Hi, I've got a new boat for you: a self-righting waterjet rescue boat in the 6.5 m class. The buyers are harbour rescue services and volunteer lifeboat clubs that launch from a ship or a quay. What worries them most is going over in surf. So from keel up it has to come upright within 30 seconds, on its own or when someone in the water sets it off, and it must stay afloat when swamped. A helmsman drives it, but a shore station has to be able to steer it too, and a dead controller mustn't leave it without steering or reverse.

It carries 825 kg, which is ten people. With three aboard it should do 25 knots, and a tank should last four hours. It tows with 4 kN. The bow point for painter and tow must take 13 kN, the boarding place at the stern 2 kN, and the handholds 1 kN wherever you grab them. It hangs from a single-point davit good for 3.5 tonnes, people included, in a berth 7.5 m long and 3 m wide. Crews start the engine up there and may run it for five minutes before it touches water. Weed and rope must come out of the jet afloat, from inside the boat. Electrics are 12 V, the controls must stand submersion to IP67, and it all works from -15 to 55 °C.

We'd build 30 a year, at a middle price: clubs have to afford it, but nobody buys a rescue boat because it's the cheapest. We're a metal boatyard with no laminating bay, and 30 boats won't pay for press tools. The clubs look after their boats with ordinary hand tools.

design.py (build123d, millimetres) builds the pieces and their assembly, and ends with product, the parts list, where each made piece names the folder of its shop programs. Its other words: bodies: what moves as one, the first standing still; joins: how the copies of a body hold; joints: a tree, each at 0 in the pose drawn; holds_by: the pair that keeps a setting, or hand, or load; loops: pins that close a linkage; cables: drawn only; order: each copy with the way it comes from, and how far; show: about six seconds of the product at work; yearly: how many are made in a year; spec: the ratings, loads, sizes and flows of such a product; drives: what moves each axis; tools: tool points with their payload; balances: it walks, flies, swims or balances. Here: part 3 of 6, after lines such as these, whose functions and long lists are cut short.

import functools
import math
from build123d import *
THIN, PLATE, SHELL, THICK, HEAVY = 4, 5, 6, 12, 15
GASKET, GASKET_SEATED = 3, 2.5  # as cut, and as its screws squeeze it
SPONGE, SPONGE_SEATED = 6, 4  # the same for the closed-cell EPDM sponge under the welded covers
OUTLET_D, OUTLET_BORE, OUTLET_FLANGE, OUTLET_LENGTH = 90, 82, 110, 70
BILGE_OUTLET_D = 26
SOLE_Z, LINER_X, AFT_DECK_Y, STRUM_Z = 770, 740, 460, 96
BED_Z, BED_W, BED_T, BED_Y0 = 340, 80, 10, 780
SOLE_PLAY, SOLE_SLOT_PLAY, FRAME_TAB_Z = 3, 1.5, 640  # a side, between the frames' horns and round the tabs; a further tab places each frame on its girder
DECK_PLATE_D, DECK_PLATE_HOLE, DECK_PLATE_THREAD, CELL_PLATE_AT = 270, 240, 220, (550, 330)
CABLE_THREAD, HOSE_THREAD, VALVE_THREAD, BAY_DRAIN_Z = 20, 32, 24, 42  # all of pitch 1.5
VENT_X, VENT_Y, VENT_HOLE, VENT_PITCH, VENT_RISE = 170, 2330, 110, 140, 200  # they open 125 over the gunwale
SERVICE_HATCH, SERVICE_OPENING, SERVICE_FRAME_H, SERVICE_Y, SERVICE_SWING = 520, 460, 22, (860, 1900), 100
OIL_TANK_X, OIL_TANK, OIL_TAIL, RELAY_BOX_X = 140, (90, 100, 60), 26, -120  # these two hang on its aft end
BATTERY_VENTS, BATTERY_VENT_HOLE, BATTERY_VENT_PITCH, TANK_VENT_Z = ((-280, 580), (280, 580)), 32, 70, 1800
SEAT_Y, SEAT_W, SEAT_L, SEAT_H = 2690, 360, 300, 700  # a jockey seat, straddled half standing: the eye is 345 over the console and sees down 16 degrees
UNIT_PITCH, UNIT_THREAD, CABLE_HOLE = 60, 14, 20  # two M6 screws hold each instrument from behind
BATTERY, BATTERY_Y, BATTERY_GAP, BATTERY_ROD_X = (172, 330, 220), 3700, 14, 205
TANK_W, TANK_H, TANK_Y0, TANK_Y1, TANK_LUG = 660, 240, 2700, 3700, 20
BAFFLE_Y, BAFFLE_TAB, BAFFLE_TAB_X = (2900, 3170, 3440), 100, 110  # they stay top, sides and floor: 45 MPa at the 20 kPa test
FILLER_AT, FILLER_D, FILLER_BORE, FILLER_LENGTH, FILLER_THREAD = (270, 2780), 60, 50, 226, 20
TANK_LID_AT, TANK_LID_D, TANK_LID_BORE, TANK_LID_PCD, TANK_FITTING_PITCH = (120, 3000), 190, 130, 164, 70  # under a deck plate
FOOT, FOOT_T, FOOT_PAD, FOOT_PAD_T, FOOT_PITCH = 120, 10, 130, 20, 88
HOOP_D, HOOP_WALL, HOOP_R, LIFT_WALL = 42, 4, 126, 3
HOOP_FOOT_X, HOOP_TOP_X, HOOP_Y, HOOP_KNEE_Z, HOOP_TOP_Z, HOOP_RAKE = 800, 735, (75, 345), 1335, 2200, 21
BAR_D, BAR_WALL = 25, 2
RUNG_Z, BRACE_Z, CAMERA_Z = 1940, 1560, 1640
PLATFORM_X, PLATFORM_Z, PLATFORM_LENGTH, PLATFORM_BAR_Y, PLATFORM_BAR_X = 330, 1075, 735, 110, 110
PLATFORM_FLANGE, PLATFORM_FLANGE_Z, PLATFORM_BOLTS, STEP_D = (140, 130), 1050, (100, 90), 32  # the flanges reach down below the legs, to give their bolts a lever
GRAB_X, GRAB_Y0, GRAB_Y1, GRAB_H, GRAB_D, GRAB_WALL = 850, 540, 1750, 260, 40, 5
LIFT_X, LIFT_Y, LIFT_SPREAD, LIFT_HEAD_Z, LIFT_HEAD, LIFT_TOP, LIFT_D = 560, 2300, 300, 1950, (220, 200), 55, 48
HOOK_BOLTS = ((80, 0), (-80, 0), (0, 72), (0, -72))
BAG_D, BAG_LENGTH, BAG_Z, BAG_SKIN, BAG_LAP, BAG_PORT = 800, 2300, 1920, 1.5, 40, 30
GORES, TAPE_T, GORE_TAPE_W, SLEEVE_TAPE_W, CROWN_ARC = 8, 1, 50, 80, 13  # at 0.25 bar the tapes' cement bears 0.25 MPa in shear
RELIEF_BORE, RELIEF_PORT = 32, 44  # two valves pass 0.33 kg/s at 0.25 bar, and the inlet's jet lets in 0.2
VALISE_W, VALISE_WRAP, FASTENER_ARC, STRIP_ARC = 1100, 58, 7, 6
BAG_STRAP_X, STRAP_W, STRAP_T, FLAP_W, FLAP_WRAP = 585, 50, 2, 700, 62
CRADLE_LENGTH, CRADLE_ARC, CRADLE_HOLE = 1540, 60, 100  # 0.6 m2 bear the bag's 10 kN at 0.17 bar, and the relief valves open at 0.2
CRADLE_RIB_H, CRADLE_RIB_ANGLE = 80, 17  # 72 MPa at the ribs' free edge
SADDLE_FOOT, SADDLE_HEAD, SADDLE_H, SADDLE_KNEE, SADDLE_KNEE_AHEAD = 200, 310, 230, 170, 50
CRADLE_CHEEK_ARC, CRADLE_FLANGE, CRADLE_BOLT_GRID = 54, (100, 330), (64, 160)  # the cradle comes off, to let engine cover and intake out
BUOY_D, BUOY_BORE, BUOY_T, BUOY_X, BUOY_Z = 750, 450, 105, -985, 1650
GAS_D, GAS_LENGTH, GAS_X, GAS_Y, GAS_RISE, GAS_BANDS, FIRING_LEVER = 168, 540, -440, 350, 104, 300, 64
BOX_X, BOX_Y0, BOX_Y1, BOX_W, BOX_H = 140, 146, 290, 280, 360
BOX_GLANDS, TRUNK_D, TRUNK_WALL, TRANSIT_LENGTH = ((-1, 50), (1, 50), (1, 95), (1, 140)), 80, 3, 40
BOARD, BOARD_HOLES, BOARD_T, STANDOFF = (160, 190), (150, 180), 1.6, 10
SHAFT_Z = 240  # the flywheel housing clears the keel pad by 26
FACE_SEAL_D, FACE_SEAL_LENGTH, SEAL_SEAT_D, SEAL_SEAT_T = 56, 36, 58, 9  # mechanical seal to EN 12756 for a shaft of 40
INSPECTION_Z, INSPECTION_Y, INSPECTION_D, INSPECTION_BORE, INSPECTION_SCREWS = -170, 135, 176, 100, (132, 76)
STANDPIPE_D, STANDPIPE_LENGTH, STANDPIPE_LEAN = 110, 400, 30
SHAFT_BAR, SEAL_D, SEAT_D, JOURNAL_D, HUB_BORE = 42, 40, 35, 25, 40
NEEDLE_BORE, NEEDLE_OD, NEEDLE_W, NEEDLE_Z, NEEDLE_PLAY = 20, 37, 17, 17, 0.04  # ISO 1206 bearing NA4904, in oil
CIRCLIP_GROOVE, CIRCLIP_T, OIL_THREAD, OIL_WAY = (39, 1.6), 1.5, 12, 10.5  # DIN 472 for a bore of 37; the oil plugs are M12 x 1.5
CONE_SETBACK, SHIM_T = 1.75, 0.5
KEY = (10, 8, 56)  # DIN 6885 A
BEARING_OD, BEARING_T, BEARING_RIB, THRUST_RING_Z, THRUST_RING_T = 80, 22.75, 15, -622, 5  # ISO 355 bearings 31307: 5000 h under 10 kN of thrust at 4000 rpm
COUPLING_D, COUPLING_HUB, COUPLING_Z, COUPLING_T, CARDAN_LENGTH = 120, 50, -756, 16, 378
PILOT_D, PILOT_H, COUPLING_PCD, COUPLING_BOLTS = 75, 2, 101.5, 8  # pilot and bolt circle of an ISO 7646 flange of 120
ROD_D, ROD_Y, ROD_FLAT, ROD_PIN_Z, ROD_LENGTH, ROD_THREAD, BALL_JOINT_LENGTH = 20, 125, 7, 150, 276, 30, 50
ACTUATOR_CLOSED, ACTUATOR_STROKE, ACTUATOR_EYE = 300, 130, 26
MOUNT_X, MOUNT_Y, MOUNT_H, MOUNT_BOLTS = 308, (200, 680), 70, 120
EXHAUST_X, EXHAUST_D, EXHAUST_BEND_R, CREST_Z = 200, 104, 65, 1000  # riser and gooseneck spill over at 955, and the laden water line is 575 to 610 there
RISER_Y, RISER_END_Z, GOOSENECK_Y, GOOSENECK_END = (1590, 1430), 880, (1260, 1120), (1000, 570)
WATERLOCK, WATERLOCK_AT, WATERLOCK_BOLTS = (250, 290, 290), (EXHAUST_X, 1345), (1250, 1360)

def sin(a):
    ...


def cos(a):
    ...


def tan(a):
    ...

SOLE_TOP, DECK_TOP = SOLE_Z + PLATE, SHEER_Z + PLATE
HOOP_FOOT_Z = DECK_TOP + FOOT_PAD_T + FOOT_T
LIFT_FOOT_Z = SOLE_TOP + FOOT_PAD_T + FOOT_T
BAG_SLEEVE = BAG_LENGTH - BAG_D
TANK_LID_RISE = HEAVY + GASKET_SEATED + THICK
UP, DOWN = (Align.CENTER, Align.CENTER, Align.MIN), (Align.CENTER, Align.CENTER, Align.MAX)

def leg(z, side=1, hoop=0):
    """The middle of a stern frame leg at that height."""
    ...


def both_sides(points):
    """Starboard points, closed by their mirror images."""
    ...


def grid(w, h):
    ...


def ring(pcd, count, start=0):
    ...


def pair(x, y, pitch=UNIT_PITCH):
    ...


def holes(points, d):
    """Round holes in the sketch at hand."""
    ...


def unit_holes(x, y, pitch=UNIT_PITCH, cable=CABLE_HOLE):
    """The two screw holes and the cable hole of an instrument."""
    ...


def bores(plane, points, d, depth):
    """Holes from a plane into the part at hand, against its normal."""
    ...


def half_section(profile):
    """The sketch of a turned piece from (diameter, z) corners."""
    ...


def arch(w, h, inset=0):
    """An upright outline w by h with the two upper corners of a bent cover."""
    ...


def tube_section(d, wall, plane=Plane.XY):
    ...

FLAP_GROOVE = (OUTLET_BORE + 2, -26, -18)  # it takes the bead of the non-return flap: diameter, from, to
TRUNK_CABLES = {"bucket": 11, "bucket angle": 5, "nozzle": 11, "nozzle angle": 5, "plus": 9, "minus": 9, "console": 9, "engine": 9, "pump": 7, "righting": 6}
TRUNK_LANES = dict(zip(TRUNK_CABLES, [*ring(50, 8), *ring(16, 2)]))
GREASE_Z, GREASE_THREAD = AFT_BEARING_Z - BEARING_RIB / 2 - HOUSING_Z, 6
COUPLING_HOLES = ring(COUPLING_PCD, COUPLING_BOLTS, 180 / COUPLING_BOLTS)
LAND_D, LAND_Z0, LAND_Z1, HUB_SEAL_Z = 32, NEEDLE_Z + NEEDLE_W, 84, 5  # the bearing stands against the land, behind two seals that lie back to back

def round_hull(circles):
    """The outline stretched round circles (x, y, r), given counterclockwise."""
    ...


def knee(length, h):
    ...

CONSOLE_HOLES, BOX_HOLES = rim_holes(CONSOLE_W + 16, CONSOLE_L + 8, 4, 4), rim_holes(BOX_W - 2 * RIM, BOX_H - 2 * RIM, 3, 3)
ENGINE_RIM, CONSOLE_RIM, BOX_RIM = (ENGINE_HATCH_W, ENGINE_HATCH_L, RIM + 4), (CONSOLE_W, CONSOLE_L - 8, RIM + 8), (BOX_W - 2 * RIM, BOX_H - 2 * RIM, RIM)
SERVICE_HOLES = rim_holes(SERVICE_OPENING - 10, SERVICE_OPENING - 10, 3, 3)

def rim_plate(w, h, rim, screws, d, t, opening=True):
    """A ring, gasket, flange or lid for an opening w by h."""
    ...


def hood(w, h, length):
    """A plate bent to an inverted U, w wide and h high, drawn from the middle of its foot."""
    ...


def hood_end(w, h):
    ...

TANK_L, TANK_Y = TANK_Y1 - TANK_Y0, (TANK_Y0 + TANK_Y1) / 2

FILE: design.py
def make_tank_base():
    with BuildPart() as base:
        with BuildSketch():
            RectangleRounded(TANK_W + 12, TANK_L + 2 * TANK_LUG, 10)
            with Locations(*[p for y in BAFFLE_Y for p in pair(0, y - THIN / 2 - TANK_Y, 2 * BAFFLE_TAB_X)]):
                Rectangle(BAFFLE_TAB + 2 * SOLE_SLOT_PLAY, SHELL, mode=Mode.SUBTRACT)
        extrude(amount=SHELL)
    return base.part


def make_tank_shell():
    with BuildPart() as shell:
        add(hood(TANK_W, TANK_H, TANK_L - 2 * THIN))
        bores(Plane.XY.offset(TANK_H), [(FILLER_AT[0], FILLER_AT[1] - TANK_Y)], FILLER_BORE, THIN)
        bores(Plane.XY.offset(TANK_H), [(TANK_LID_AT[0], TANK_LID_AT[1] - TANK_Y)], TANK_LID_BORE, THIN)
    return shell.part


def tank_disc(t, screw, openings, d):
    """The ring, gasket or lid of the tank's hand hole."""
    with BuildPart() as disc:
        with BuildSketch():
            Circle(TANK_LID_D / 2)
            holes(ring(TANK_LID_PCD, 6), screw)
            holes(openings, d)
        extrude(amount=t)
    return disc.part


def make_tank_ring():
    return tank_disc(HEAVY, 8, [(0, 0)], TANK_LID_BORE)


def make_tank_gasket():
    return tank_disc(GASKET, 9, [(0, 0)], TANK_LID_BORE)


def make_tank_lid():
    return tank_disc(THICK, 9, grid(TANK_FITTING_PITCH, TANK_FITTING_PITCH), 20)


def make_tank_end():
    return hood_end(TANK_W, TANK_H)


def make_tank_baffle():
    """It is welded into the open shell; its tabs reach through the base and are welded tight from outside."""
    with BuildPart() as baffle:
        with BuildSketch():
            add(arch(TANK_W, TANK_H, THIN))
            with Locations(*pair(0, 0, 2 * BAFFLE_TAB_X)):
                Rectangle(BAFFLE_TAB, 2 * SHELL)
            holes([(x, 0) for x in (-220, 0, 220)], 70)
            holes([(0, TANK_H - THIN)], 60)
        extrude(amount=THIN)
    return baffle.part


def make_filler_collar():
    """It slides down the neck and closes the wide hole in the sole."""
    with BuildPart() as collar:
        with BuildSketch():
            Circle(FILLER_D / 2 + 20)
            holes([(0, 0)], FILLER_D + 0.2)
        extrude(amount=PLATE)
    return collar.part


def make_filler_neck():
    with BuildPart() as neck:
        revolve(half_section([(FILLER_BORE, 0), (FILLER_D, 0), (FILLER_D, FILLER_LENGTH - 2), (FILLER_D - 4, FILLER_LENGTH), (FILLER_BORE, FILLER_LENGTH)]), Axis.Z)
    return neck.part


# ---------------------------------------------------------------- Tube work
def bent_tube(corners, d, wall, radius):
    with BuildLine() as path:
        FilletPolyline(*corners, radius=radius)
    with BuildPart() as tube:
        sweep(tube_section(d, wall, Plane(corners[0], z_dir=Vector(corners[1]) - Vector(corners[0]))), path=path.wire())
    return tube.part


HOOP_SIDE = [(HOOP_FOOT_X, 0, 0), (HOOP_FOOT_X, 0, HOOP_KNEE_Z - HOOP_FOOT_Z), (HOOP_TOP_X, -(HOOP_TOP_Z - HOOP_KNEE_Z) * tan(HOOP_RAKE), HOOP_TOP_Z - HOOP_FOOT_Z)]
HOOP = [*HOOP_SIDE, *[(-x, y, z) for x, y, z in HOOP_SIDE[::-1]]]
PLATFORM = [(PLATFORM_X, 0, 0), (PLATFORM_X, -PLATFORM_LENGTH, 0), (-PLATFORM_X, -PLATFORM_LENGTH, 0), (-PLATFORM_X, 0, 0)]
GRAB_RAIL = [(0, 0, THICK), (0, 0, GRAB_H), (0, GRAB_Y1 - GRAB_Y0, GRAB_H), (0, GRAB_Y1 - GRAB_Y0, THICK)]
PLATFORM_D, PLATFORM_WALL, PLATFORM_R, GRAB_R = 60, 6, 120, 120  # 2 kN on a corner of the platform give 117 MPa at its flange


def make_frame_hoop():
    return bent_tube(HOOP, HOOP_D, HOOP_WALL, HOOP_R)


def make_platform_hoop():
    return bent_tube(PLATFORM, PLATFORM_D, PLATFORM_WALL, PLATFORM_R)


def make_grab_rail():
    return bent_tube(GRAB_RAIL, GRAB_D, GRAB_WALL, GRAB_R)


def coped_tube(d, wall, length, mates):
    """A tube from z = 0 to length, notched at each end for a tube of that diameter along x."""
    with BuildPart() as tube:
        extrude(tube_section(d, wall), length)
        for z, mate in zip((0, length), mates):
            with Locations(Pos(0, 0, z) * Rot(0, 90, 0)):
                Cylinder(mate / 2, 2 * d, mode=Mode.SUBTRACT)
    return tube.part


LEG_WAY = (leg(HOOP_TOP_Z) - leg(HOOP_KNEE_Z)).normalized()
RUNG_WAY = Vector(0, HOOP_Y[1] - HOOP_Y[0], 0) - LEG_WAY * (LEG_WAY.Y * (HOOP_Y[1] - HOOP_Y[0]))
RUNG, CROSS_BAR = (BAR_D, BAR_WALL, RUNG_WAY.length, (HOOP_D, HOOP_D)), (HOOP_D, HOOP_WALL, 2 * PLATFORM_X, (PLATFORM_D, PLATFORM_D))
LONG_BAR = (STEP_D, HOOP_WALL, PLATFORM_LENGTH - PLATFORM_BAR_Y, (HOOP_D, PLATFORM_D))


def make_frame_rung():
    return coped_tube(*RUNG)


def make_platform_cross_bar():
    return coped_tube(*CROSS_BAR)


def make_platform_bar():
    return coped_tube(*LONG_BAR)


def slanted_plane(foot, head):
    """A strut's own axes: z along it, x level across it."""
    way = (head - foot).normalized()
    return Plane(foot, x_dir=way.cross(Vector(0, 0, 1)), z_dir=way)


def strut(d, wall, foot, head, cut_head):
    """A tube from foot to head, sawn level at the foot, and at the head if asked."""
    own = slanted_plane(foot, head).location.inverse()
    with BuildPart() as tube:
        extrude(tube_section(d, wall, Plane.XY.offset(-3 * d)), (head - foot).length + d * (6 if cut_head else 3))
        split(bisect_by=Plane(own * Pos(foot)), keep=Keep.TOP)
        if cut_head:
            split(bisect_by=Plane(own * Pos(head)), keep=Keep.BOTTOM)
    return tube.part


LIFT_FOOT, LIFT_HEAD_AT = Vector(LIFT_X, LIFT_SPREAD, LIFT_FOOT_Z), Vector(LIFT_TOP, LIFT_TOP, LIFT_HEAD_Z)
BRACE_POST_H = 70
BRACE_FOOT, BRACE_HEAD = Vector(0, HOOP_Y[0], HOOP_FOOT_Z + BRACE_POST_H / 2), leg(BRACE_Z)
BRACE_PLANE = slanted_plane(BRACE_FOOT, BRACE_HEAD)
BRACE_LENGTH = (BRACE_HEAD - BRACE_FOOT).length
BRACE_MATES = [(z, BRACE_PLANE.to_local_coords(BRACE_FOOT + way)) for z, way in ((0, Vector(0, 0, 1)), (BRACE_LENGTH, LEG_WAY))]


def make_lifting_leg():
    return strut(LIFT_D, LIFT_WALL, LIFT_FOOT, LIFT_HEAD_AT, True)


def make_brace_post():
    with BuildPart() as post:
        extrude(tube_section(HOOP_D, HOOP_WALL), BRACE_POST_H)
    return post.part


def make_brace_post_cap():
    with BuildPart() as cap:
        with BuildSketch():
            Circle(HOOP_D / 2 - 1)
        extrude(amount=THIN)
    return cap.part


def make_frame_brace_starboard():
    with BuildPart() as brace:
        extrude(tube_section(BAR_D, BAR_WALL), BRACE_LENGTH)
        for z, way in BRACE_MATES:
            with Locations(Plane((0, 0, z), z_dir=way)):
                Cylinder(HOOP_D / 2, 150, mode=Mode.SUBTRACT)
    return brace.part


def make_frame_brace_port():
    with BuildPart() as brace:
        add(make_frame_brace_starboard())
        mirror(about=Plane.YZ, mode=Mode.REPLACE)
    return brace.part


def bolted_plate(w, h, t, points, d):
    with BuildPart() as plate:
        with BuildSketch():
            RectangleRounded(w, h, 12)
            holes(points, d)
        extrude(amount=t)
    return plate.part


def make_foot_plate():
    return bolted_plate(FOOT, FOOT, FOOT_T, grid(FOOT_PITCH, FOOT_PITCH), 11)


def make_foot_pad():
    return bolted_plate(FOOT_PAD, FOOT_PAD, FOOT_PAD_T, grid(FOOT_PITCH, FOOT_PITCH), 10)


def make_platform_flange():
    return bolted_plate(*PLATFORM_FLANGE, HEAVY, grid(*PLATFORM_BOLTS), 11)


def make_lifting_head():
    return bolted_plate(*LIFT_HEAD, FOOT_T, HOOK_BOLTS, 13.5)


MAST_UNITS = ((-90, 0), (90, 0))


def make_light_plate():
    with BuildPart() as plate:
        with BuildSketch():
            RectangleRounded(320, HOOP_Y[1] - HOOP_Y[0] + 16, 12)
            for at in MAST_UNITS:
                unit_holes(*at)
        extrude(amount=THIN)
    return plate.part


CAMERA_OUT = 115


def make_camera_bracket():
    with BuildPart() as bracket:
        with BuildSketch():
            add(round_hull([(0, -30, 10), (CAMERA_OUT, 0, 48), (0, 30, 10)]))
            unit_holes(CAMERA_OUT, 0)
        extrude(amount=THIN)
    return bracket.part


# ---------------------------------------------------------------- Control box
BOX_L, AERIAL_AT, PLATFORM_STOP_AT = BOX_Y1 - BOX_Y0, (-75, -20), (108, 260)
BOARD_SCREWS = [*grid(*BOARD_HOLES), *pair(0, 0, BOARD_HOLES[0])]
BOX_GLAND_SEATS = [Plane((s * BOX_W / 2, 20, z), z_dir=(s, 0, 0)) for s, z in BOX_GLANDS]


def control_box_half(keep):
    """A side of the box with half of its top; the brake can't close so deep a U."""
    with BuildPart() as shell:
        add(hood(BOX_W, BOX_H, BOX_L))
        for seat in BOX_GLAND_SEATS:
            bores(seat, [(0, 0)], 20, THIN)
        bores(Plane.XY.offset(BOX_H), pair(*AERIAL_AT), 6.6, THIN)
        bores(Plane.XY.offset(BOX_H), [AERIAL_AT], CABLE_HOLE - 4, THIN)
        split(bisect_by=Plane.YZ, keep=keep)
    return shell.part


def make_control_box_starboard():
    return control_box_half(Keep.TOP)


def make_control_box_port():
    return control_box_half(Keep.BOTTOM)


def make_control_box_back():
    with BuildPart() as back:
        with BuildSketch():
            add(arch(BOX_W, BOX_H))
            holes([(x, BOX_H / 2 + 30 + y) for x, y in BOARD_SCREWS], 4)
            holes([PLATFORM_STOP_AT], 22.3)
        extrude(amount=SHELL)
    return back.part


def make_control_box_ring():
    return rim_plate(*BOX_RIM, BOX_HOLES, 8, THICK)


def make_control_box_gasket():
    return rim_plate(*BOX_RIM, BOX_HOLES, 9, SPONGE)


def make_control_box_lid():
    return rim_plate(*BOX_RIM, BOX_HOLES, 9, SHELL, False)


def make_control_board():
    with BuildPart() as board:
        with BuildSketch():
            Rectangle(*BOARD)
            holes(BOARD_SCREWS, 4.3)
        extrude(amount=BOARD_T)
    return board.part


# ---------------------------------------------------------------- Righting bag of polyurethane-coated fabric, drawn along z
BAG_INLET_AT, BAG_RELIEF_AT = -130, (420, -420)


def make_bag_sleeve():
    with BuildPart() as sleeve:
        with BuildSketch():
            Circle(BAG_D / 2)
            Circle(BAG_D / 2 - BAG_SKIN, mode=Mode.SUBTRACT)
        extrude(amount=BAG_SLEEVE / 2, both=True)
        bores(Plane.XZ.offset(BAG_D / 2), [(0, BAG_INLET_AT)], BAG_PORT, 5)
        bores(Plane.XZ.offset(BAG_D / 2), [(0, z) for z in BAG_RELIEF_AT], RELIEF_PORT, 5)
    return sleeve.part


def bag_dome(r, skirt, arc=360 / GORES):
    with BuildPart() as solid:
        with BuildSketch(Plane.XZ):
            with BuildLine():
                CenterArc((0, 0), r, 0, 90)
                Polyline((0, r), (0, -skirt), (r, -skirt), (r, 0))
            make_face()
        revolve(axis=Axis.Z, revolution_arc=arc)
    return solid.part


def make_bag_end():
    """One gore of a domed end; it laps into the sleeve, and tapes lap it to its neighbours."""
    with BuildPart() as end:
        add(bag_dome(BAG_D / 2 - BAG_SKIN, BAG_LAP))
        add(bag_dome(BAG_D / 2 - 2 * BAG_SKIN, BAG_LAP), mode=Mode.SUBTRACT)
    return end.part


def dome_layer(low, high):
    """A layer of tape on the dome, between two latitudes."""
    r = BAG_D / 2 - BAG_SKIN
    with BuildPart() as layer:
        with BuildSketch(Plane.XZ):
            with BuildLine():
                inner, outer = CenterArc((0, 0), r, low, high - low), CenterArc((0, 0), r + TAPE_T, low, high - low)
                Line(inner @ 0, outer @ 0)
                Line(inner @ 1, outer @ 1)
            make_face()
        revolve(axis=Axis.Z)
    return layer.part


def make_gore_tape():
    with BuildPart() as tape:
        add(dome_layer(0, 90 - CROWN_ARC))
        Box(BAG_D, GORE_TAPE_W, 2 * BAG_D, align=(Align.MAX, Align.CENTER, Align.CENTER), mode=Mode.INTERSECT)
    return tape.part


def make_crown_patch():
    return dome_layer(90 - CROWN_ARC, 90)


def sleeve_layer(r, t, length, arc):
    """A panel that follows the sleeve, from the radius r outward."""
    with BuildPart() as layer:
        with BuildSketch(Plane.XZ):
            with Locations((r, 0)):
                Rectangle(t, length, align=(Align.MIN, Align.CENTER))
        revolve(axis=Axis.Z, revolution_arc=arc)
    return layer.part


SLEEVE_TAPE_ARC = math.degrees(2 * SLEEVE_TAPE_W / BAG_D)


def make_sleeve_tape():
    return sleeve_layer(BAG_D / 2 - BAG_SKIN - TAPE_T, TAPE_T, BAG_SLEEVE - 2 * BAG_LAP, SLEEVE_TAPE_ARC)


CRADLE_R, CRADLE_EDGES = BAG_D / 2 + THIN, (270 - CRADLE_ARC / 2, 270 + CRADLE_ARC / 2)
FLAP_FROM, VALISE_FROM = CRADLE_EDGES[0] - STRIP_ARC - FLAP_WRAP, CRADLE_EDGES[1] + STRIP_ARC


def make_bag_saddle():
    """Two of these stand over the liners and carry the cradle."""
    with BuildPart() as saddle:
        with BuildSketch():
            Polygon(*both_sides([(SADDLE_FOOT / 2, 0), (SADDLE_HEAD / 2, SADDLE_H)]), align=None)
        extrude(amount=THICK)
    return saddle.part


def make_saddle_knee():
    """At 140 degrees of heel the bag pulls 4.3 kN along its own axis."""
    return knee(SADDLE_KNEE, SADDLE_H)


def make_cradle_flange():
    """One lies on each saddle, and one under each cheek of the cradle."""
    return bolted_plate(*CRADLE_FLANGE, FOOT_T, grid(*CRADLE_BOLT_GRID), 11)


def make_cradle_cheek():
    """Drawn from the bag's axis."""
    r, half = CRADLE_R, CRADLE_CHEEK_ARC / 2
    with BuildPart() as cheek:
        with BuildSketch():
            Polygon(*both_sides([(SADDLE_HEAD / 2, DECK_TOP + SADDLE_H + 2 * FOOT_T - BAG_Z), (r * sin(half), -r * cos(half) - THICK), (r * sin(half), -r / 2)]), align=None)
            Circle(r, mode=Mode.SUBTRACT)
        extrude(amount=THICK)
    return cheek.part


def make_bag_cradle():
    """The bag's belly stays in it, packed or full, so the valves and the gas hose never move."""
    with BuildPart() as cradle:
        add(sleeve_layer(BAG_D / 2, THIN, CRADLE_LENGTH, CRADLE_ARC))
        bores(Plane.YZ.rotated((0, 0, CRADLE_ARC / 2)).offset(CRADLE_R + 1), [(0, z) for z in (BAG_INLET_AT, *BAG_RELIEF_AT)], CRADLE_HOLE, 3 * THIN)
    return cradle.part


def make_cradle_rib():
    """It is notched for the bag's straps."""
    with BuildPart() as rib:
        with BuildSketch():
            Rectangle(2 * LINER_X, CRADLE_RIB_H, align=(Align.CENTER, Align.MIN))
            with Locations(*pair(0, 0, 2 * BAG_STRAP_X)):
                SlotCenterToCenter(STRAP_W, THICK, mode=Mode.SUBTRACT)
        extrude(amount=PLATE)
    return rib.part

def make_bonding_strip():
    """Drawn from an edge of the cradle, which it covers; it is cemented to the sleeve and to the cradle's underside."""
    step = math.degrees(2 * TAPE_T / BAG_D)
    with BuildPart() as strip:
        add(sleeve_layer(BAG_D / 2, TAPE_T, VALISE_W, STRIP_ARC))
        add(sleeve_layer(BAG_D / 2, THIN + TAPE_T, VALISE_W, step))
        add(sleeve_layer(CRADLE_R, TAPE_T, VALISE_W, STRIP_ARC), rotation=(0, 0, -STRIP_ARC))
    return strip.part


def make_bag_cover():
    """The flap that shuts the valise, with its hem turned under; it lies open on the inflated bag."""
    return sleeve_layer(BAG_D / 2, BAG_SKIN, FLAP_W, FLAP_WRAP)


def make_bag_valise():
    """The empty bag is folded in from both ends and gathered to a roll of 190 in the cradle. This wraps it, until the gas bursts its hook-and-loop seam."""
    return sleeve_layer(BAG_D / 2, BAG_SKIN, VALISE_W, VALISE_WRAP)


def make_valise_fastener():
    return sleeve_layer(BAG_D / 2 + BAG_SKIN, BAG_SKIN, FLAP_W, FASTENER_ARC)


# ---------------------------------------------------------------- Standard parts
ACROSS_FLATS = {6: 10, 8: 13, 10: 16, 12: 18, 16: 24, 24: 36, 30: 46}
HEX_HEAD, LOCK_NUT = {8: 5.3, 10: 6.4, 12: 7.5}, {6: 5.2, 8: 6.8, 10: 8.4, 12: 10.8, 16: 14.8}
CAP_HEAD = {4: (7, 3), 6: (10, 5), 8: (13, 6), 10: (16, 8)}


def hexagon(across, z=0):
    with BuildSketch(Plane.XY.offset(z)) as section:
        RegularPolygon(across / 2, 6, major_radius=False)
    return section.sketch


def hex_bolt(d, length):
    with BuildPart() as bolt:
        extrude(hexagon(ACROSS_FLATS[d]), HEX_HEAD[d])
        Cylinder(d / 2, length, align=DOWN)
    return bolt.part


def cap_screw(d, length):
    with BuildPart() as screw:
        Cylinder(CAP_HEAD[d][0] / 2, d, align=UP)
        Cylinder(d / 2, length, align=DOWN)
        extrude(hexagon(CAP_HEAD[d][1], d), -0.55 * d, mode=Mode.SUBTRACT)
    return screw.part


def countersunk_screw(d, length):
    with BuildPart() as screw:
        revolve(half_section([(0, 0), (2.24 * d, 0), (d, -0.62 * d), (d, -length), (0, -length)]), Axis.Z)
        extrude(hexagon(0.6 * d), -0.4 * d, mode=Mode.SUBTRACT)
    return screw.part


def nut(d, height, insert=0):
    with BuildPart() as body:
        extrude(hexagon(ACROSS_FLATS[d]), height)
        if insert:
            Cylinder(0.47 * ACROSS_FLATS[d], height + insert, align=UP)
        Hole(d / 2)
    return body.part


def lock_nut(d):
    return nut(d, LOCK_NUT[d], 0.3 * d)


def washer(bore, outside, t):
    with BuildPart() as disc:
        Cylinder(outside / 2, t, align=UP)
        Hole(bore / 2)
    return disc.part


def threaded_rod(d, length):
    with BuildPart() as rod:
        Cylinder(d / 2, length, align=DOWN)
    return rod.part


def o_ring(bore, cord):
    with BuildPart() as seal:
        Torus((bore + cord) / 2, cord / 2)
    return seal.part


def shoulder_screw(d, length, thread, thread_length):
    """ISO 7379, drawn from the shoulder's end."""
    with BuildPart() as screw:
        head = length + 0.7 * d
        revolve(half_section([(0, -thread_length), (thread, -thread_length), (thread, 0), (d - 0.05, 0), (d - 0.05, length), (1.5 * d, length), (1.5 * d, head), (0, head)]), Axis.Z)
        extrude(hexagon(d / 2, head), -0.4 * d, mode=Mode.SUBTRACT)
    return screw.part


def flanged_bush(pin, seat, length, flange, t):
    bore, outside = pin + 0.1, seat + 0.08  # E10 inside, tight outside
    with BuildPart() as bush:
        revolve(half_section([(bore, t), (flange, t), (flange, 0), (outside, 0), (outside, t - length + 0.8), (outside - 0.8, t - length), (bore, t - length)]), Axis.Z)
    return bush.part


def shaft_seal(d, seat, w):
    outside = seat + 0.3
    with BuildPart() as seal:
        revolve(half_section([(d + 3, 0), (outside - 1, 0), (outside, 0.7), (outside, w), (outside - 5, w), (outside - 5, 2), (d + 6, 2), (d + 6, w - 0.5), (d + 3, w - 0.5), (d, w - 2), (d + 3, 2)]), Axis.Z)
    return seal.part


def make_bearing_outer_ring():
    with BuildPart() as outer:
        revolve(half_section([(57, 0), (BEARING_OD - 2, 0), (BEARING_OD, 1), (BEARING_OD, 15), (72.5, 15)]), Axis.Z)
    return outer.part


def make_bearing_inner_ring():
    """The cone with its rollers and cage."""
    with BuildPart() as inner:
        revolve(half_section([(SEAT_D, CONE_SETBACK), (46, CONE_SETBACK), (46, 3), (60, 3), (71.4, 14), (60, 19), (60, BEARING_T), (SEAT_D + 2, BEARING_T), (SEAT_D, BEARING_T - 1)]), Axis.Z)
    return inner.part


def make_key():
    with BuildPart() as key:
        with BuildSketch():
            SlotOverall(KEY[2], KEY[0])
        extrude(amount=KEY[1])
    return key.part


def turned(profile):
    with BuildPart() as part:
        revolve(half_section(profile), Axis.Z)
    return part.part


def make_tail_bearing_outer_ring():
    """The ring with its needles and cage."""
    return washer(JOURNAL_D + NEEDLE_PLAY, NEEDLE_OD, NEEDLE_W)


def make_circlip():
    with BuildPart() as clip:
        with BuildSketch():
            Circle(CIRCLIP_GROOVE[0] / 2)
            Circle(LAND_D / 2, mode=Mode.SUBTRACT)
            Rectangle(LAND_D, 9, align=(Align.MIN, Align.CENTER), mode=Mode.SUBTRACT)
        extrude(amount=CIRCLIP_T)
    return clip.part


def make_tail_bearing_inner_ring():
    return turned([(NEEDLE_BORE, 0), (JOURNAL_D - 1, 0), (JOURNAL_D, 1), (JOURNAL_D, NEEDLE_W - 1), (JOURNAL_D - 1, NEEDLE_W), (NEEDLE_BORE, NEEDLE_W)])


def make_face_seal():
    """The turning half, drawn from its face: a sprung bellows that grips the shaft."""
    return turned([(SEAL_D + 3, 0), (SEAL_D + 10, 0), (SEAL_D + 10, 3), (FACE_SEAL_D, 3), (FACE_SEAL_D, 12), (FACE_SEAL_D - 4, 14), (FACE_SEAL_D - 4, FACE_SEAL_LENGTH), (SEAL_D, FACE_SEAL_LENGTH), (SEAL_D, 16), (SEAL_D + 3, 14)])


def make_face_seal_seat():
    return turned([(SEAL_D + 2, 0), (SEAL_SEAT_D + 0.05, 0), (SEAL_SEAT_D + 0.05, 1 - SEAL_SEAT_T), (SEAL_SEAT_D - 1, -SEAL_SEAT_T), (SEAL_D + 2, -SEAL_SEAT_T)])


def gland(thread, across, bore):
    with BuildPart() as body:
        extrude(hexagon(across), 6)
        extrude(hexagon(across, 10), 9)
        revolve(half_section([(0, -7), (thread, -7), (thread, 19), (across - 1, 19), (thread - 2, 24), (0, 24)]), Axis.Z)
        Hole(bore / 2)
    return body.part


def make_cable_gland():
    return gland(CABLE_THREAD, 24, 13.2)


def make_hose_gland():
    return gland(HOSE_THREAD, 36, 21.2)


def make_cable_transit():
    """A split rubber plug that its screws swell against the trunk and round each cable; drawn down from its face."""
    with BuildPart() as transit:
        Cylinder(TRUNK_D / 2 - TRUNK_WALL + 0.3, TRANSIT_LENGTH, align=DOWN)
        chamfer(transit.edges().sort_by(Axis.Z)[0], 1.5)
        for name, d in TRUNK_CABLES.items():
            bores(Plane.XY, [TRUNK_LANES[name]], d, TRANSIT_LENGTH)
    return transit.part


def make_standoff():
    with BuildPart() as standoff:
        extrude(hexagon(7), STANDOFF)
        Cylinder(2, 6, align=DOWN)
        bores(Plane.XY.offset(STANDOFF), [(0, 0)], 4, 8)
    return standoff.part


def make_grease_nipple():
    with BuildPart() as nipple:
        extrude(hexagon(7), 3)
        revolve(half_section([(0, -5.5), (GREASE_THREAD, -5.5), (GREASE_THREAD, 3), (4.5, 4), (4.5, 6), (6.5, 7.5), (6.5, 8.5), (3, 10.5), (0, 10.5)]), Axis.Z)
    return nipple.part


def make_anode():
    return turned([(11, 0), (60, 0), (60, 12), (46, 22), (26, 22), (26, 14), (11, 14)])


def make_screw_plug():
    with BuildPart() as plug:
        extrude(hexagon(17), 6)
        Cylinder(6, 10, align=DOWN)
    return plug.part


def make_oil_hose_tail():
    with BuildPart() as tail:
        add(make_screw_plug())
        Cylinder(4, OIL_TAIL, align=UP)
        Hole(3)
    return tail.part


def make_eye_bolt():
    with BuildPart() as eye:
        Cylinder(17.5, 13, align=UP)
        Cylinder(8, 27, align=DOWN)
        with Locations(Pos(0, 0, 34) * Rot(90, 0, 0)):
            Torus(24.5, 7)
    return eye.part


# ---------------------------------------------------------------- Units as sold
# The instruments share one pattern of two M6 metal inserts, and each comes with a gasket that is left out
def tapped(pitch=UNIT_PITCH):
    """The two M6 holes in the foot of the unit at hand."""
    bores(Plane.YX, [(y, x) for x, y in pair(0, 0, pitch)], 6, UNIT_THREAD)


def round_unit(profile, pitch=UNIT_PITCH):
    with BuildPart() as unit:
        revolve(half_section(profile), Axis.Z)
        tapped(pitch)
    return unit.part


def domed_unit(foot, d, h):
    with BuildPart() as unit:
        Cylinder(d / 2, h, align=UP)
        fillet(unit.edges().sort_by(Axis.Z)[-1], 0.4 * min(d, h))
        Cylinder(foot / 2, 18, align=UP)
        tapped()
    return unit.part


def boxed_unit(w, h, t):
    with BuildPart() as unit:
        with BuildSketch():
            RectangleRounded(w, h, 10)
        extrude(amount=t)
        fillet(unit.edges().group_by(Axis.Z)[-1], 5)
        tapped()
    return unit.part


LAMP_FOOT = 12


def lamp(foot, d, h):
    """A lamp that is bolted through its foot."""
    with BuildPart() as body:
        add(domed_unit(foot, d, h))
        bores(Plane.XY.offset(h), pair(0, 0), 6.6, h)
        bores(Plane.XY.offset(h), pair(0, 0), 11, h - LAMP_FOOT)
    return body.part


def make_stern_light():
    return lamp(110, 90, 28)


def make_camera():
    return domed_unit(96, 104, 125)


def make_navigation_light():
    return lamp(80, 46, 85)


def make_satellite_aerial():
    return domed_unit(80, 120, 60)


def make_compass():
    return domed_unit(110, 90, 80)


def make_display():
    return boxed_unit(190, 115, 35)


def make_fuse_box():
    return boxed_unit(170, 120, 55)


def make_backup_relay_box():
    return boxed_unit(200, 120, 55)


def make_backup_panel():
    with BuildPart() as panel:
        add(boxed_unit(150, 100, 25))
        with Locations(*[(x, 0, 25) for x in (-50, 50)]):
            Cylinder(14, 18, align=UP)  # key switch and throttle knob
        with Locations((0, 0, 25)):
            Cone(16, 6, 50, align=UP)  # jog stick
    return panel.part


KILL_CLIP_Z, KILL_CLIP_LENGTH = 28, 40


def make_kill_cord_switch():
    """The cord's clip holds its plunger out; pulled off, it opens both contacts."""
    with BuildPart() as switch:
        add(boxed_unit(84, 44, 20))
        revolve(half_section([(0, 20), (14, 20), (14, 32), (26, 32), (24, 40), (0, 40)]), Axis.Z)
        with BuildSketch(Plane.XY.offset(KILL_CLIP_Z)):
            add(round_hull([(0, 0, 14), (0, 6 - KILL_CLIP_LENGTH, 6)]))
        extrude(amount=2, both=True)
    return switch.part


def make_seal_oil_tank():
    with BuildPart() as tank:
        add(boxed_unit(*OIL_TANK))
        for side, d, length in ((1, 36, 16), (-1, 8, OIL_TAIL)):  # cap and hose tail
            with Locations(Plane((0, side * OIL_TANK[1] / 2, OIL_TANK[2] / 2), z_dir=(0, side, 0))):
                Cylinder(d / 2, length, align=UP)
    return tank.part


def make_bilge_strum():
    with BuildPart() as strum:
        add(boxed_unit(110, 76, 100))
        with Locations(Pos(-55, 20, 50) * Rot(0, 90, 0)):
            Cylinder(11, 40)
    return strum.part


def make_battery_switch():
    with BuildPart() as switch:
        add(boxed_unit(80, 80, 30))
        with Locations((0, 0, 38)):
            Box(14, 56, 20)
    return switch.part


AERIAL_WAY = Vector(-0.5, -0.55, 0.67).normalized()


def make_radio_aerial():
    with BuildPart() as aerial:
        add(domed_unit(76, 44, 48))
        with Locations(Plane((0, 0, 28), z_dir=AERIAL_WAY)):
            Cone(13, 9, 420, align=UP)
    return aerial.part


def make_air_vent():
    """A mushroom vent on a tall coaming; its float shuts it under water and when the boat rolls over."""
    head = [(d, VENT_RISE + z) for d, z in ((124, 62), (180, 58), (170, 84), (90, 98), (0, 98), (0, 88), (VENT_HOLE, 78))]
    with BuildPart() as vent:
        revolve(half_section([(VENT_HOLE, 0), (164, 0), (164, 18), (124, 18), *head]), Axis.Z)
        with Locations(*[Pos(0, 0, VENT_RISE + 40) * Rot(0, 0, a) for a in (45, -45)]):
            Box(130, 50, 30, mode=Mode.SUBTRACT)
        tapped(VENT_PITCH)
    return vent.part


def small_vent(bore, pitch):
    with BuildPart() as vent:
        revolve(half_section([(bore, 0), (pitch + 20, 0), (pitch + 20, 18), (bore + 14, 18), (bore + 14, 46), (pitch + 10, 44), (pitch, 60), (0, 66), (0, 56), (bore, 52)]), Axis.Z)
        with Locations((0, 0, 34)):
            Box(bore / 2 + 6, bore + 16, 18, mode=Mode.SUBTRACT)
        tapped(pitch)
    return vent.part


def make_battery_vent():
    return small_vent(BATTERY_VENT_HOLE, BATTERY_VENT_PITCH)


def make_tank_vent():
    return small_vent(CABLE_HOLE, UNIT_PITCH)


HINGE_Y, HINGE_Z, HINGE_PITCH, HINGE_W = SERVICE_HATCH / 2 + 12, SERVICE_FRAME_H + 6, 300, 40
HINGES = [Pos(x, y, HINGE_Z) * Rot(0, 90, 0) for x, y in pair(0, HINGE_Y, HINGE_PITCH)]


def make_service_hatch_frame():
    with BuildPart() as rim:
        with BuildSketch():
            RectangleRounded(SERVICE_HATCH, SERVICE_HATCH, 20)
            RectangleRounded(SERVICE_OPENING, SERVICE_OPENING, 40, mode=Mode.SUBTRACT)
        extrude(amount=SERVICE_FRAME_H)
        with Locations(*[cheek for x, y in pair(0, HINGE_Y, HINGE_PITCH) for cheek in pair(x, y, HINGE_W + 12)]):
            Box(12, 28, HINGE_Z + 10, align=UP)
        with Locations(*HINGES):
            Cylinder(4, HINGE_W)
        bores(Plane.YX, SERVICE_HOLES, 6, UNIT_THREAD)
    return rim.part


def make_service_hatch_lid():
    with BuildPart() as lid:
        with BuildSketch(Plane.XY.offset(SERVICE_FRAME_H)):
            RectangleRounded(SERVICE_HATCH - 10, SERVICE_HATCH - 10, 20)
            with Locations(*pair(0, HINGE_Y, HINGE_PITCH)):
                Rectangle(HINGE_W, 30, align=(Align.CENTER, Align.MAX))
        extrude(amount=THICK)
        with Locations(*HINGES):
            Cylinder(10, HINGE_W)
            Cylinder(4.05, HINGE_W, mode=Mode.SUBTRACT)
        with Locations(*[(x, y, SERVICE_FRAME_H + THICK) for x, y in pair(0, 30 - SERVICE_OPENING / 2, HINGE_PITCH)]):
            Cylinder(16, 14, align=UP)
            with Locations((0, 0, 14)):
                Box(90, 18, 10, align=UP)
    return lid.part


def make_deck_plate_ring():
    return turned([(DECK_PLATE_THREAD, 6), (DECK_PLATE_D, 6), (DECK_PLATE_D, 0), (DECK_PLATE_HOLE - 2, 0), (DECK_PLATE_HOLE - 2, -14), (DECK_PLATE_THREAD, -14)])


def make_deck_plate_lid():
    with BuildPart() as lid:
        revolve(half_section([(0, -12), (DECK_PLATE_THREAD, -12), (DECK_PLATE_THREAD, 6), (DECK_PLATE_HOLE + 10, 6), (DECK_PLATE_HOLE, 10), (0, 10)]), Axis.Z)
        with BuildSketch(Plane.XY.offset(10)):  # a sunk grip
            Circle(60)
            Rectangle(120, 18, mode=Mode.SUBTRACT)
        extrude(amount=-17, mode=Mode.SUBTRACT)
    return lid.part


BOWL_OFF, BOWL_PORT_X, BOWL_PORT_Y, LOOP_R, LOOP_OFF, LOOP_DROP = 62, 80, 20, 40, 32, 70


def bowl_unit(d, length, tail):
    """A strainer, filter or pump on its wall foot: the bowl or motor hangs along -y, and the hose tails lie along x."""
    with BuildPart() as unit:
        add(boxed_unit(84, 70, 20))
        with Locations(Pos(0, 50, BOWL_OFF) * Rot(90, 0, 0)):
            Cylinder(d / 2 + 4, 55, align=UP)
            Cylinder(d / 2, length, align=UP)
        with Locations(Pos(0, BOWL_PORT_Y, BOWL_OFF) * Rot(0, 90, 0)):
            Cylinder(tail / 2, 2 * BOWL_PORT_X)
        tapped()
    return unit.part


def make_strainer():
    return bowl_unit(96, 170, 22)


def make_fuel_filter():
    return bowl_unit(86, 190, 10)


def make_bilge_pump():
    return bowl_unit(90, 180, 22)


def make_vented_loop():
    with BuildPart() as loop:
        add(boxed_unit(110, 50, 22))
        add(bent_tube([(x, y, LOOP_OFF) for x, y in both_sides([(LOOP_R, -LOOP_DROP), (LOOP_R, 70)])], 24, 3, LOOP_R - 10))
        with Locations(Pos(0, 80, LOOP_OFF) * Rot(-90, 0, 0)):
            Cylinder(6, 20, align=UP)  # the air valve
    return loop.part


def make_release_handle():
    with BuildPart() as handle:
        add(boxed_unit(84, 36, 18))
        Cylinder(6, 46, align=UP)
        with Locations(Pos(0, 0, 46) * Rot(0, 90, 0)):
            Cylinder(8, 90)
    return handle.part


def make_towing_post():
    with BuildPart() as post:
        revolve(half_section([(0, -27), (16, -27), (16, 0), (110, 0), (110, 10), (60, 24), (60, 120), (84, 132), (76, 148), (0, 152)]), Axis.Z)
        with Locations(Pos(0, 0, 92) * Rot(0, 90, 0)):
            Cylinder(13, 190)
    return post.part


HELM_H, WHEEL_D, LEVER_H = 70, 330, 45


def make_helm():
    return round_unit([(0, 0), (110, 0), (110, 20), (80, HELM_H), (20, HELM_H), (20, 30), (0, 30)])


def make_wheel():
    with BuildPart() as wheel:
        with BuildSketch(Plane.XZ):
            with Locations((WHEEL_D / 2 - 14, HELM_H + 26)):
                RectangleRounded(28, 30, 12)
        revolve(axis=Axis.Z)
        revolve(half_section([(0, 30.2), (19.9, 30.2), (19.9, HELM_H + 0.1), (64, HELM_H + 0.1), (64, HELM_H + 40), (0, HELM_H + 46)]), Axis.Z)
        with BuildSketch(Plane.XY.offset(HELM_H + 24)):
            with PolarLocations(WHEEL_D / 4, 3, 30):
                Rectangle(WHEEL_D / 2 - 28, 24)
        extrude(amount=4)
    return wheel.part


def make_lever_base():
    with BuildPart() as base:
        add(boxed_unit(80, 120, 80))
        bores(Plane.YZ.offset(40), [(0, LEVER_H)], 20, 30)
    return base.part


def make_control_lever():
    with BuildPart() as lever:
        with Locations(Pos(10.2, 0, LEVER_H) * Rot(0, 90, 0)):
            Cylinder(9.95, 32, align=UP)
        with BuildSketch(Plane.YZ.offset(40.1)):
            add(round_hull([(0, LEVER_H, 22), (0, LEVER_H + 130, 9)]))
        extrude(amount=12)
        with Locations(Pos(52, 0, LEVER_H + 130) * Rot(0, 90, 0)):
            Cylinder(15, 80, align=DOWN)
    return lever.part


def make_stop_button():
    return turned([(0, -47), (21, -47), (21, -13), (22, -13), (22, 0), (29.5, 0), (29.5, 11), (18, 11), (18, 20), (40, 20), (40, 31), (28, 39), (0, 39)])


def make_seat_cushion():
    with BuildPart() as cushion:
        Box(SEAT_W, SEAT_L + 20, 80, align=UP)
        fillet(cushion.edges().filter_by(Axis.Z) + cushion.edges().group_by(Axis.Z)[-1], 30)
    return cushion.part


POLE_Y = 135


def make_battery():
    with BuildPart() as battery:
        with BuildSketch():
            RectangleRounded(*BATTERY[:2], 6)
        extrude(amount=BATTERY[2])
        with Locations((0, POLE_Y, BATTERY[2]), (0, -POLE_Y, BATTERY[2])):
            Cylinder(9, 18, align=UP)
    return battery.part


def screw_cap(d):
    return turned([(d, -16), (d + 16, -16), (d + 16, 6), (d + 8, 10), (0, 10), (0, 0), (d, 0)])


def make_filler_cap():
    return screw_cap(FILLER_D)


def make_inspection_cap():
    with BuildPart() as cap:
        add(screw_cap(STANDPIPE_D))
        Box(INSPECTION_BORE, 14, 34, align=UP)  # the grip
    return cap.part


def make_cap_switch():
    """Drawn from the standpipe's top. The cap's rim holds its plunger down; with the cap off, the engine can't start."""
    out = STANDPIPE_D / 2
    with BuildPart() as switch:
        with Locations((0, 0, -50)):
            Cylinder(out + 2, 16)  # its band
        with Locations((-out - 10, 0, -50)):
            Box(40, 30, 44)
        with Locations((-out - 4, 0, -16)):
            Cylinder(2.5, 20, align=DOWN)
        bores(Plane.XY, [(0, 0)], STANDPIPE_D, 100)
    return switch.part


def make_vent_elbow():
    with BuildPart() as elbow:
        extrude(hexagon(24), 30)
        Cylinder(10, THICK, align=DOWN)
        with Locations(Pos(0, 0, 18) * Rot(90, 0, 0)):
            Cylinder(5, 36, align=UP)
            Cylinder(3.5, 36, align=UP, mode=Mode.SUBTRACT)
        bores(Plane.XY.offset(22), [(0, 0)], 8, 22 + THICK)
    return elbow.part


DIP_LENGTH = TANK_LID_RISE + TANK_H - 12


def make_fuel_pickup():
    with BuildPart() as pickup:
        add(make_vent_elbow())
        extrude(tube_section(10, 1), -DIP_LENGTH)
        with Locations((0, 0, 30)):
            Box(8, 40, 16, align=UP)  # the wing of its shut-off cock
    return pickup.part


def make_fuel_sender():
    with BuildPart() as sender:
        extrude(hexagon(27), 22)
        Cylinder(10, THICK, align=DOWN)
        Cylinder(7, DIP_LENGTH, align=DOWN)
    return sender.part


HOSE_TAIL, COCK_BODY = 32, 58


def ball_valve(start):
    """A valve with a hose tail of 22; start is the profile of its other end."""
    with BuildPart() as cock:
        extrude(hexagon(32), COCK_BODY)
        revolve(half_section([*start, (22, COCK_BODY), (22, COCK_BODY + HOSE_TAIL), (0, COCK_BODY + HOSE_TAIL)]), Axis.Z)
        with Locations((26, 0, 30)):
            Box(24, 12, 12)
        with Locations((36, 0, 60)):
            Box(4, 18, 80)
        Hole(8.5)
    return cock.part


def make_seacock():
    return ball_valve([(0, -THICK - HOSE_TAIL), (22, -THICK - HOSE_TAIL), (22, -THICK), (VALVE_THREAD, -THICK), (VALVE_THREAD, 0)])


BILGE_COCK_THREAD, BILGE_OUTLET_LENGTH = 16, 26


def make_bilge_seacock():
    with BuildPart() as cock:
        add(ball_valve([(0, COCK_BODY)]))
        bores(Plane.YX, [(0, 0)], BILGE_OUTLET_D, BILGE_COCK_THREAD)
    return cock.part


def make_bilge_outlet():
    return turned([(17, -BILGE_OUTLET_LENGTH), (BILGE_OUTLET_D, -BILGE_OUTLET_LENGTH), (BILGE_OUTLET_D, 0), (44, 0), (40, 8), (17, 8)])


def nipple(body, tail):
    with BuildPart() as fitting:
        extrude(hexagon(30), body)
        Cylinder(VALVE_THREAD / 2, THICK, align=DOWN)
        Cylinder(11, body + tail, align=UP)
        Hole(8.5)
    return fitting.part


def make_cooling_offtake():
    return nipple(10, HOSE_TAIL)


def make_bay_drain_valve():
    return nipple(40, 6)


EXHAUST_VALVE_LENGTH = 80


def make_exhaust_valve():
    """Drawn from the end of the outlet's spigot, which its socket clamps."""
    with BuildPart() as valve:
        revolve(half_section([(0, -45), (EXHAUST_D, -45), (EXHAUST_D, 0), (116, 0), (116, 32), (OUTLET_D, 32), (OUTLET_D, EXHAUST_VALVE_LENGTH), (0, EXHAUST_VALVE_LENGTH)]), Axis.Z)
        with Locations((0, 58, -25)):
            Box(40, 18, 22)  # the band's screw lock
        with Locations(Pos(0, 0, 16) * Rot(-90, 0, 0)):
            Cylinder(9, 180, align=UP)
        with Locations((0, 180, 60)):
            Box(22, 8, 120)
        bores(Plane.XY, [(0, 0)], OUTLET_D, 45)
        Hole(OUTLET_BORE / 2)
    return valve.part


def exhaust_bend(corners, origin):
    """A pipe through (y, z) corners in boat sizes, drawn from that origin."""
    return bent_tube([Vector(EXHAUST_X, y, z) - Vector(origin) for y, z in corners], EXHAUST_D, (EXHAUST_D - OUTLET_D) / 2, EXHAUST_BEND_R)


WATERLOCK_INLET_Z = BED_Z + WATERLOCK[2] + 50


def make_waterlock():
    """Drawn from the middle of its foot. The inlet ends at half height and half width, so that 6 litres, twice the standing water, stay below its mouth at any heel."""
    w, length, h = WATERLOCK
    inlet, outlet = [(0, y - WATERLOCK_AT[1]) for y in (RISER_Y[1], GOOSENECK_Y[0])]
    with BuildPart() as lock:
        for inset, mode in ((0, Mode.ADD), (THIN, Mode.SUBTRACT)):
            with BuildSketch(Plane.XY.offset(inset)):
                RectangleRounded(w - 2 * inset, length - 2 * inset, 30 - inset)
            extrude(amount=h - 2 * inset, mode=mode)
        bores(Plane.XY.offset(h), [inlet], OUTLET_D - THIN, THIN)
        bores(Plane.XY.offset(h), [outlet], EXHAUST_D - THIN, THIN)
        add(exhaust_bend([(GOOSENECK_Y[0], BED_Z + 40), (GOOSENECK_Y[0], CREST_Z), (GOOSENECK_Y[1], CREST_Z), (GOOSENECK_Y[1], GOOSENECK_END[1]), GOOSENECK_END], (*WATERLOCK_AT, BED_Z)))
        extrude(tube_section(OUTLET_D, THIN, Plane((*inlet, h / 2))), WATERLOCK_INLET_Z - BED_Z - h / 2)
        with Locations(*[(MOUNT_X - WATERLOCK_AT[0], y - WATERLOCK_AT[1]) for y in WATERLOCK_BOLTS]):
            Cylinder(15, 24, align=UP)
        bores(Plane.YX, [(y - WATERLOCK_AT[1], MOUNT_X - WATERLOCK_AT[0]) for y in WATERLOCK_BOLTS], 10, 18)
    return lock.part


def make_non_return_flap():
    bead = [(OUTLET_BORE, FLAP_GROOVE[1] + 1), (OUTLET_BORE + 1.6, FLAP_GROOVE[2] - 2), (OUTLET_BORE + 1.6, FLAP_GROOVE[2]), (OUTLET_BORE, FLAP_GROOVE[2])]
    return turned([(0, -10), (OUTLET_BORE - 8, -10), (OUTLET_BORE - 8, -30), (OUTLET_BORE, -30), *bead, (OUTLET_BORE, 3), (OUTLET_BORE - 8, 3), (OUTLET_BORE - 8, -7), (0, -7)])


def make_release_hook():
    with BuildPart() as hook:
        with BuildSketch():
            RectangleRounded(200, 180, 12)
            holes(HOOK_BOLTS, 12)
        extrude(amount=20)
        with BuildSketch(Plane.YZ):
            add(round_hull([(-40, 30, 10), (40, 30, 10), (0, 235, 62)]))
            with Locations((0, 235)):
                Circle(26, mode=Mode.SUBTRACT)
                Rectangle(80, 30, rotation=-25, align=(Align.MIN, Align.CENTER), mode=Mode.SUBTRACT)
        extrude(amount=14, both=True)
        with Locations((0, 0, 90)):
            Box(70, 96, 140)
    return hook.part


def make_lifebuoy():
    with BuildPart() as buoy:
        with BuildSketch(Plane.XZ):
            with Locations(((BUOY_D + BUOY_BORE) / 4, 0)):
                SlotOverall((BUOY_D - BUOY_BORE) / 2, BUOY_T)
        revolve(axis=Axis.Z)
    return buoy.part


def band(circles, t, w):
    """A strap drawn tight round circles."""
    with BuildPart() as strap:
        with BuildSketch():
            add(round_hull([(x, y, r + t) for x, y, r in circles]))
            add(round_hull(circles), mode=Mode.SUBTRACT)
        extrude(amount=w / 2, both=True)
    return strap.part


def make_bag_strap():
    """It girds the bag and passes under the cradle."""
    lift = CRADLE_ARC / 2 + math.degrees(math.acos(BAG_D / 2 / CRADLE_R))
    with BuildPart() as strap:
        with BuildSketch():
            for t, mode in ((STRAP_T, Mode.ADD), (0, Mode.SUBTRACT)):
                with BuildLine():
                    under, over = CenterArc((0, 0), CRADLE_R + t, CRADLE_EDGES[0], CRADLE_ARC), CenterArc((0, 0), BAG_D / 2 + t, lift - 90, 360 - 2 * lift)
                    Line(under @ 1, over @ 0)
                    Line(over @ 1, under @ 0)
                make_face(mode=mode)
        extrude(amount=STRAP_W / 2, both=True)
    return strap.part


def bonded_valve(port, bore):
    """A valve whose foot is bonded to the bag's skin."""
    with BuildPart() as valve:
        Cylinder(port / 2 + 25, 8)
        with Locations(Pos(0, 0, -BAG_D / 2) * Rot(90, 0, 0)):
            Cylinder(BAG_D / 2, 4 * port, mode=Mode.SUBTRACT)
        Cylinder(port / 2 - 1, 30, align=UP)
        Hole(bore / 2)
    return valve.part


def make_bag_valve():
    return bonded_valve(BAG_PORT, 10)


def make_relief_valve():
    return bonded_valve(RELIEF_PORT, RELIEF_BORE)


VALVE_Z = GAS_LENGTH / 2 + 45


def make_gas_cylinder():
    """A 9 litre cylinder with its firing head, drawn along z."""
    with BuildPart() as cylinder:
        Cylinder(GAS_D / 2, GAS_LENGTH)
        fillet(cylinder.edges().sort_by(Axis.Z)[-1], 70)
        fillet(cylinder.edges().sort_by(Axis.Z)[0], 35)
        Cylinder(17, VALVE_Z, align=UP)
        with Locations((0, 0, VALVE_Z)):
            Box(48, 56, 56)
            with Locations(Pos(0, -28, 0) * Rot(90, 0, 0)):
                Cylinder(20, 44, align=UP)  # solenoid
            with Locations(Pos(24, 0, 0) * Rot(0, 90, 0)):
                Cylinder(9, 22, align=UP)  # outlet
        bores(Plane.ZX.offset(28), [(VALVE_Z, 0)], 14, 24)
    return cylinder.part


def make_firing_lever():
    with BuildPart() as lever:
        with Locations(Pos(0, 4.2, VALVE_Z) * Rot(-90, 0, 0)):
            Cylinder(6.95, 26, align=UP)
        with BuildSketch(Plane.ZX.offset(28.1)):
            add(round_hull([(VALVE_Z, 0, 14), (VALVE_Z, -FIRING_LEVER, 8)]))
        extrude(amount=6)
    return lever.part


def make_cylinder_bracket():
    with BuildPart() as bracket:
        with BuildSketch(Plane.XZ):
            Rectangle(110, 45, align=(Align.CENTER, Align.MIN))
            with Locations((0, GAS_RISE)):
                Circle(GAS_D / 2 + 3)
                Circle(GAS_D / 2, mode=Mode.SUBTRACT)
        extrude(amount=20, both=True)
        with Locations((0, 0, GAS_RISE + GAS_D / 2 + 8)):
            Box(36, 30, 14)  # the band's screw lock
        tapped()
    return bracket.part


ACTUATOR_MOTOR, ACTUATOR_MOTOR_D = 62, 76


def make_actuator(closed=ACTUATOR_CLOSED):
    """Drawn from its rear pin, which lies along y; the rod points to +z."""
    with BuildPart() as actuator:
        with BuildSketch(Plane.XY.offset(24)):
            with Locations((0, ACTUATOR_MOTOR / 2)):
                SlotCenterToCenter(ACTUATOR_MOTOR, 80, rotation=90)
        extrude(amount=52)
        with Locations((0, 0, 76)):
            Cylinder(21, closed - 86, align=UP)
            with Locations((0, ACTUATOR_MOTOR)):
                Cylinder(ACTUATOR_MOTOR_D / 2, 160, align=UP)
        with BuildSketch(Plane.XZ):
            with Locations((0, 12)):
                SlotOverall(56, 32, rotation=90)
            holes([(0, 0)], 12.2)
        extrude(amount=ACTUATOR_EYE / 2, both=True)
        bores(Plane.XY.offset(closed), [(0, 0)], 28.1, closed - 76)
    return actuator.part


def make_actuator_rod(closed=ACTUATOR_CLOSED):
    """Drawn from its face."""
    return turned([(12, 0), (28, 0), (28, 80 - closed), (0, 80 - closed), (0, -24), (12, -24)])


def make_rod_ball_joint():
    end = -BALL_JOINT_LENGTH
    with BuildPart() as joint:
        revolve(half_section([(0, 0), (22, 0), (22, -18), (32, -22), (32, -38), (14, -42), (12, end), (12, end - 20), (0, end - 20)]), Axis.Z)
        extrude(hexagon(19, end), 6)
        bores(Plane.XY, [(0, 0)], 12, 22)
    return joint.part


def make_intermediate_shaft():
    half = [(52, PILOT_H + 0.5), (PILOT_D, PILOT_H + 0.5), (PILOT_D, 0), (COUPLING_D, 0), (COUPLING_D, 11), (70, 11), (70, 70), (62, 80), (66, 90), (54, 100), (58, 110), (40, 125)]
    with BuildPart() as shaft:
        revolve(half_section([(0, 26), (52, 26), *half, *[(d, CARDAN_LENGTH - z) for d, z in half[::-1]], (0, CARDAN_LENGTH - PILOT_H - 0.5)]), Axis.Z)
        for z in (11, CARDAN_LENGTH):
            bores(Plane.XY.offset(z), COUPLING_HOLES, 10.5, 11)
    return shaft.part


FOOT_Z = BED_Z + MOUNT_H - SHAFT_Z
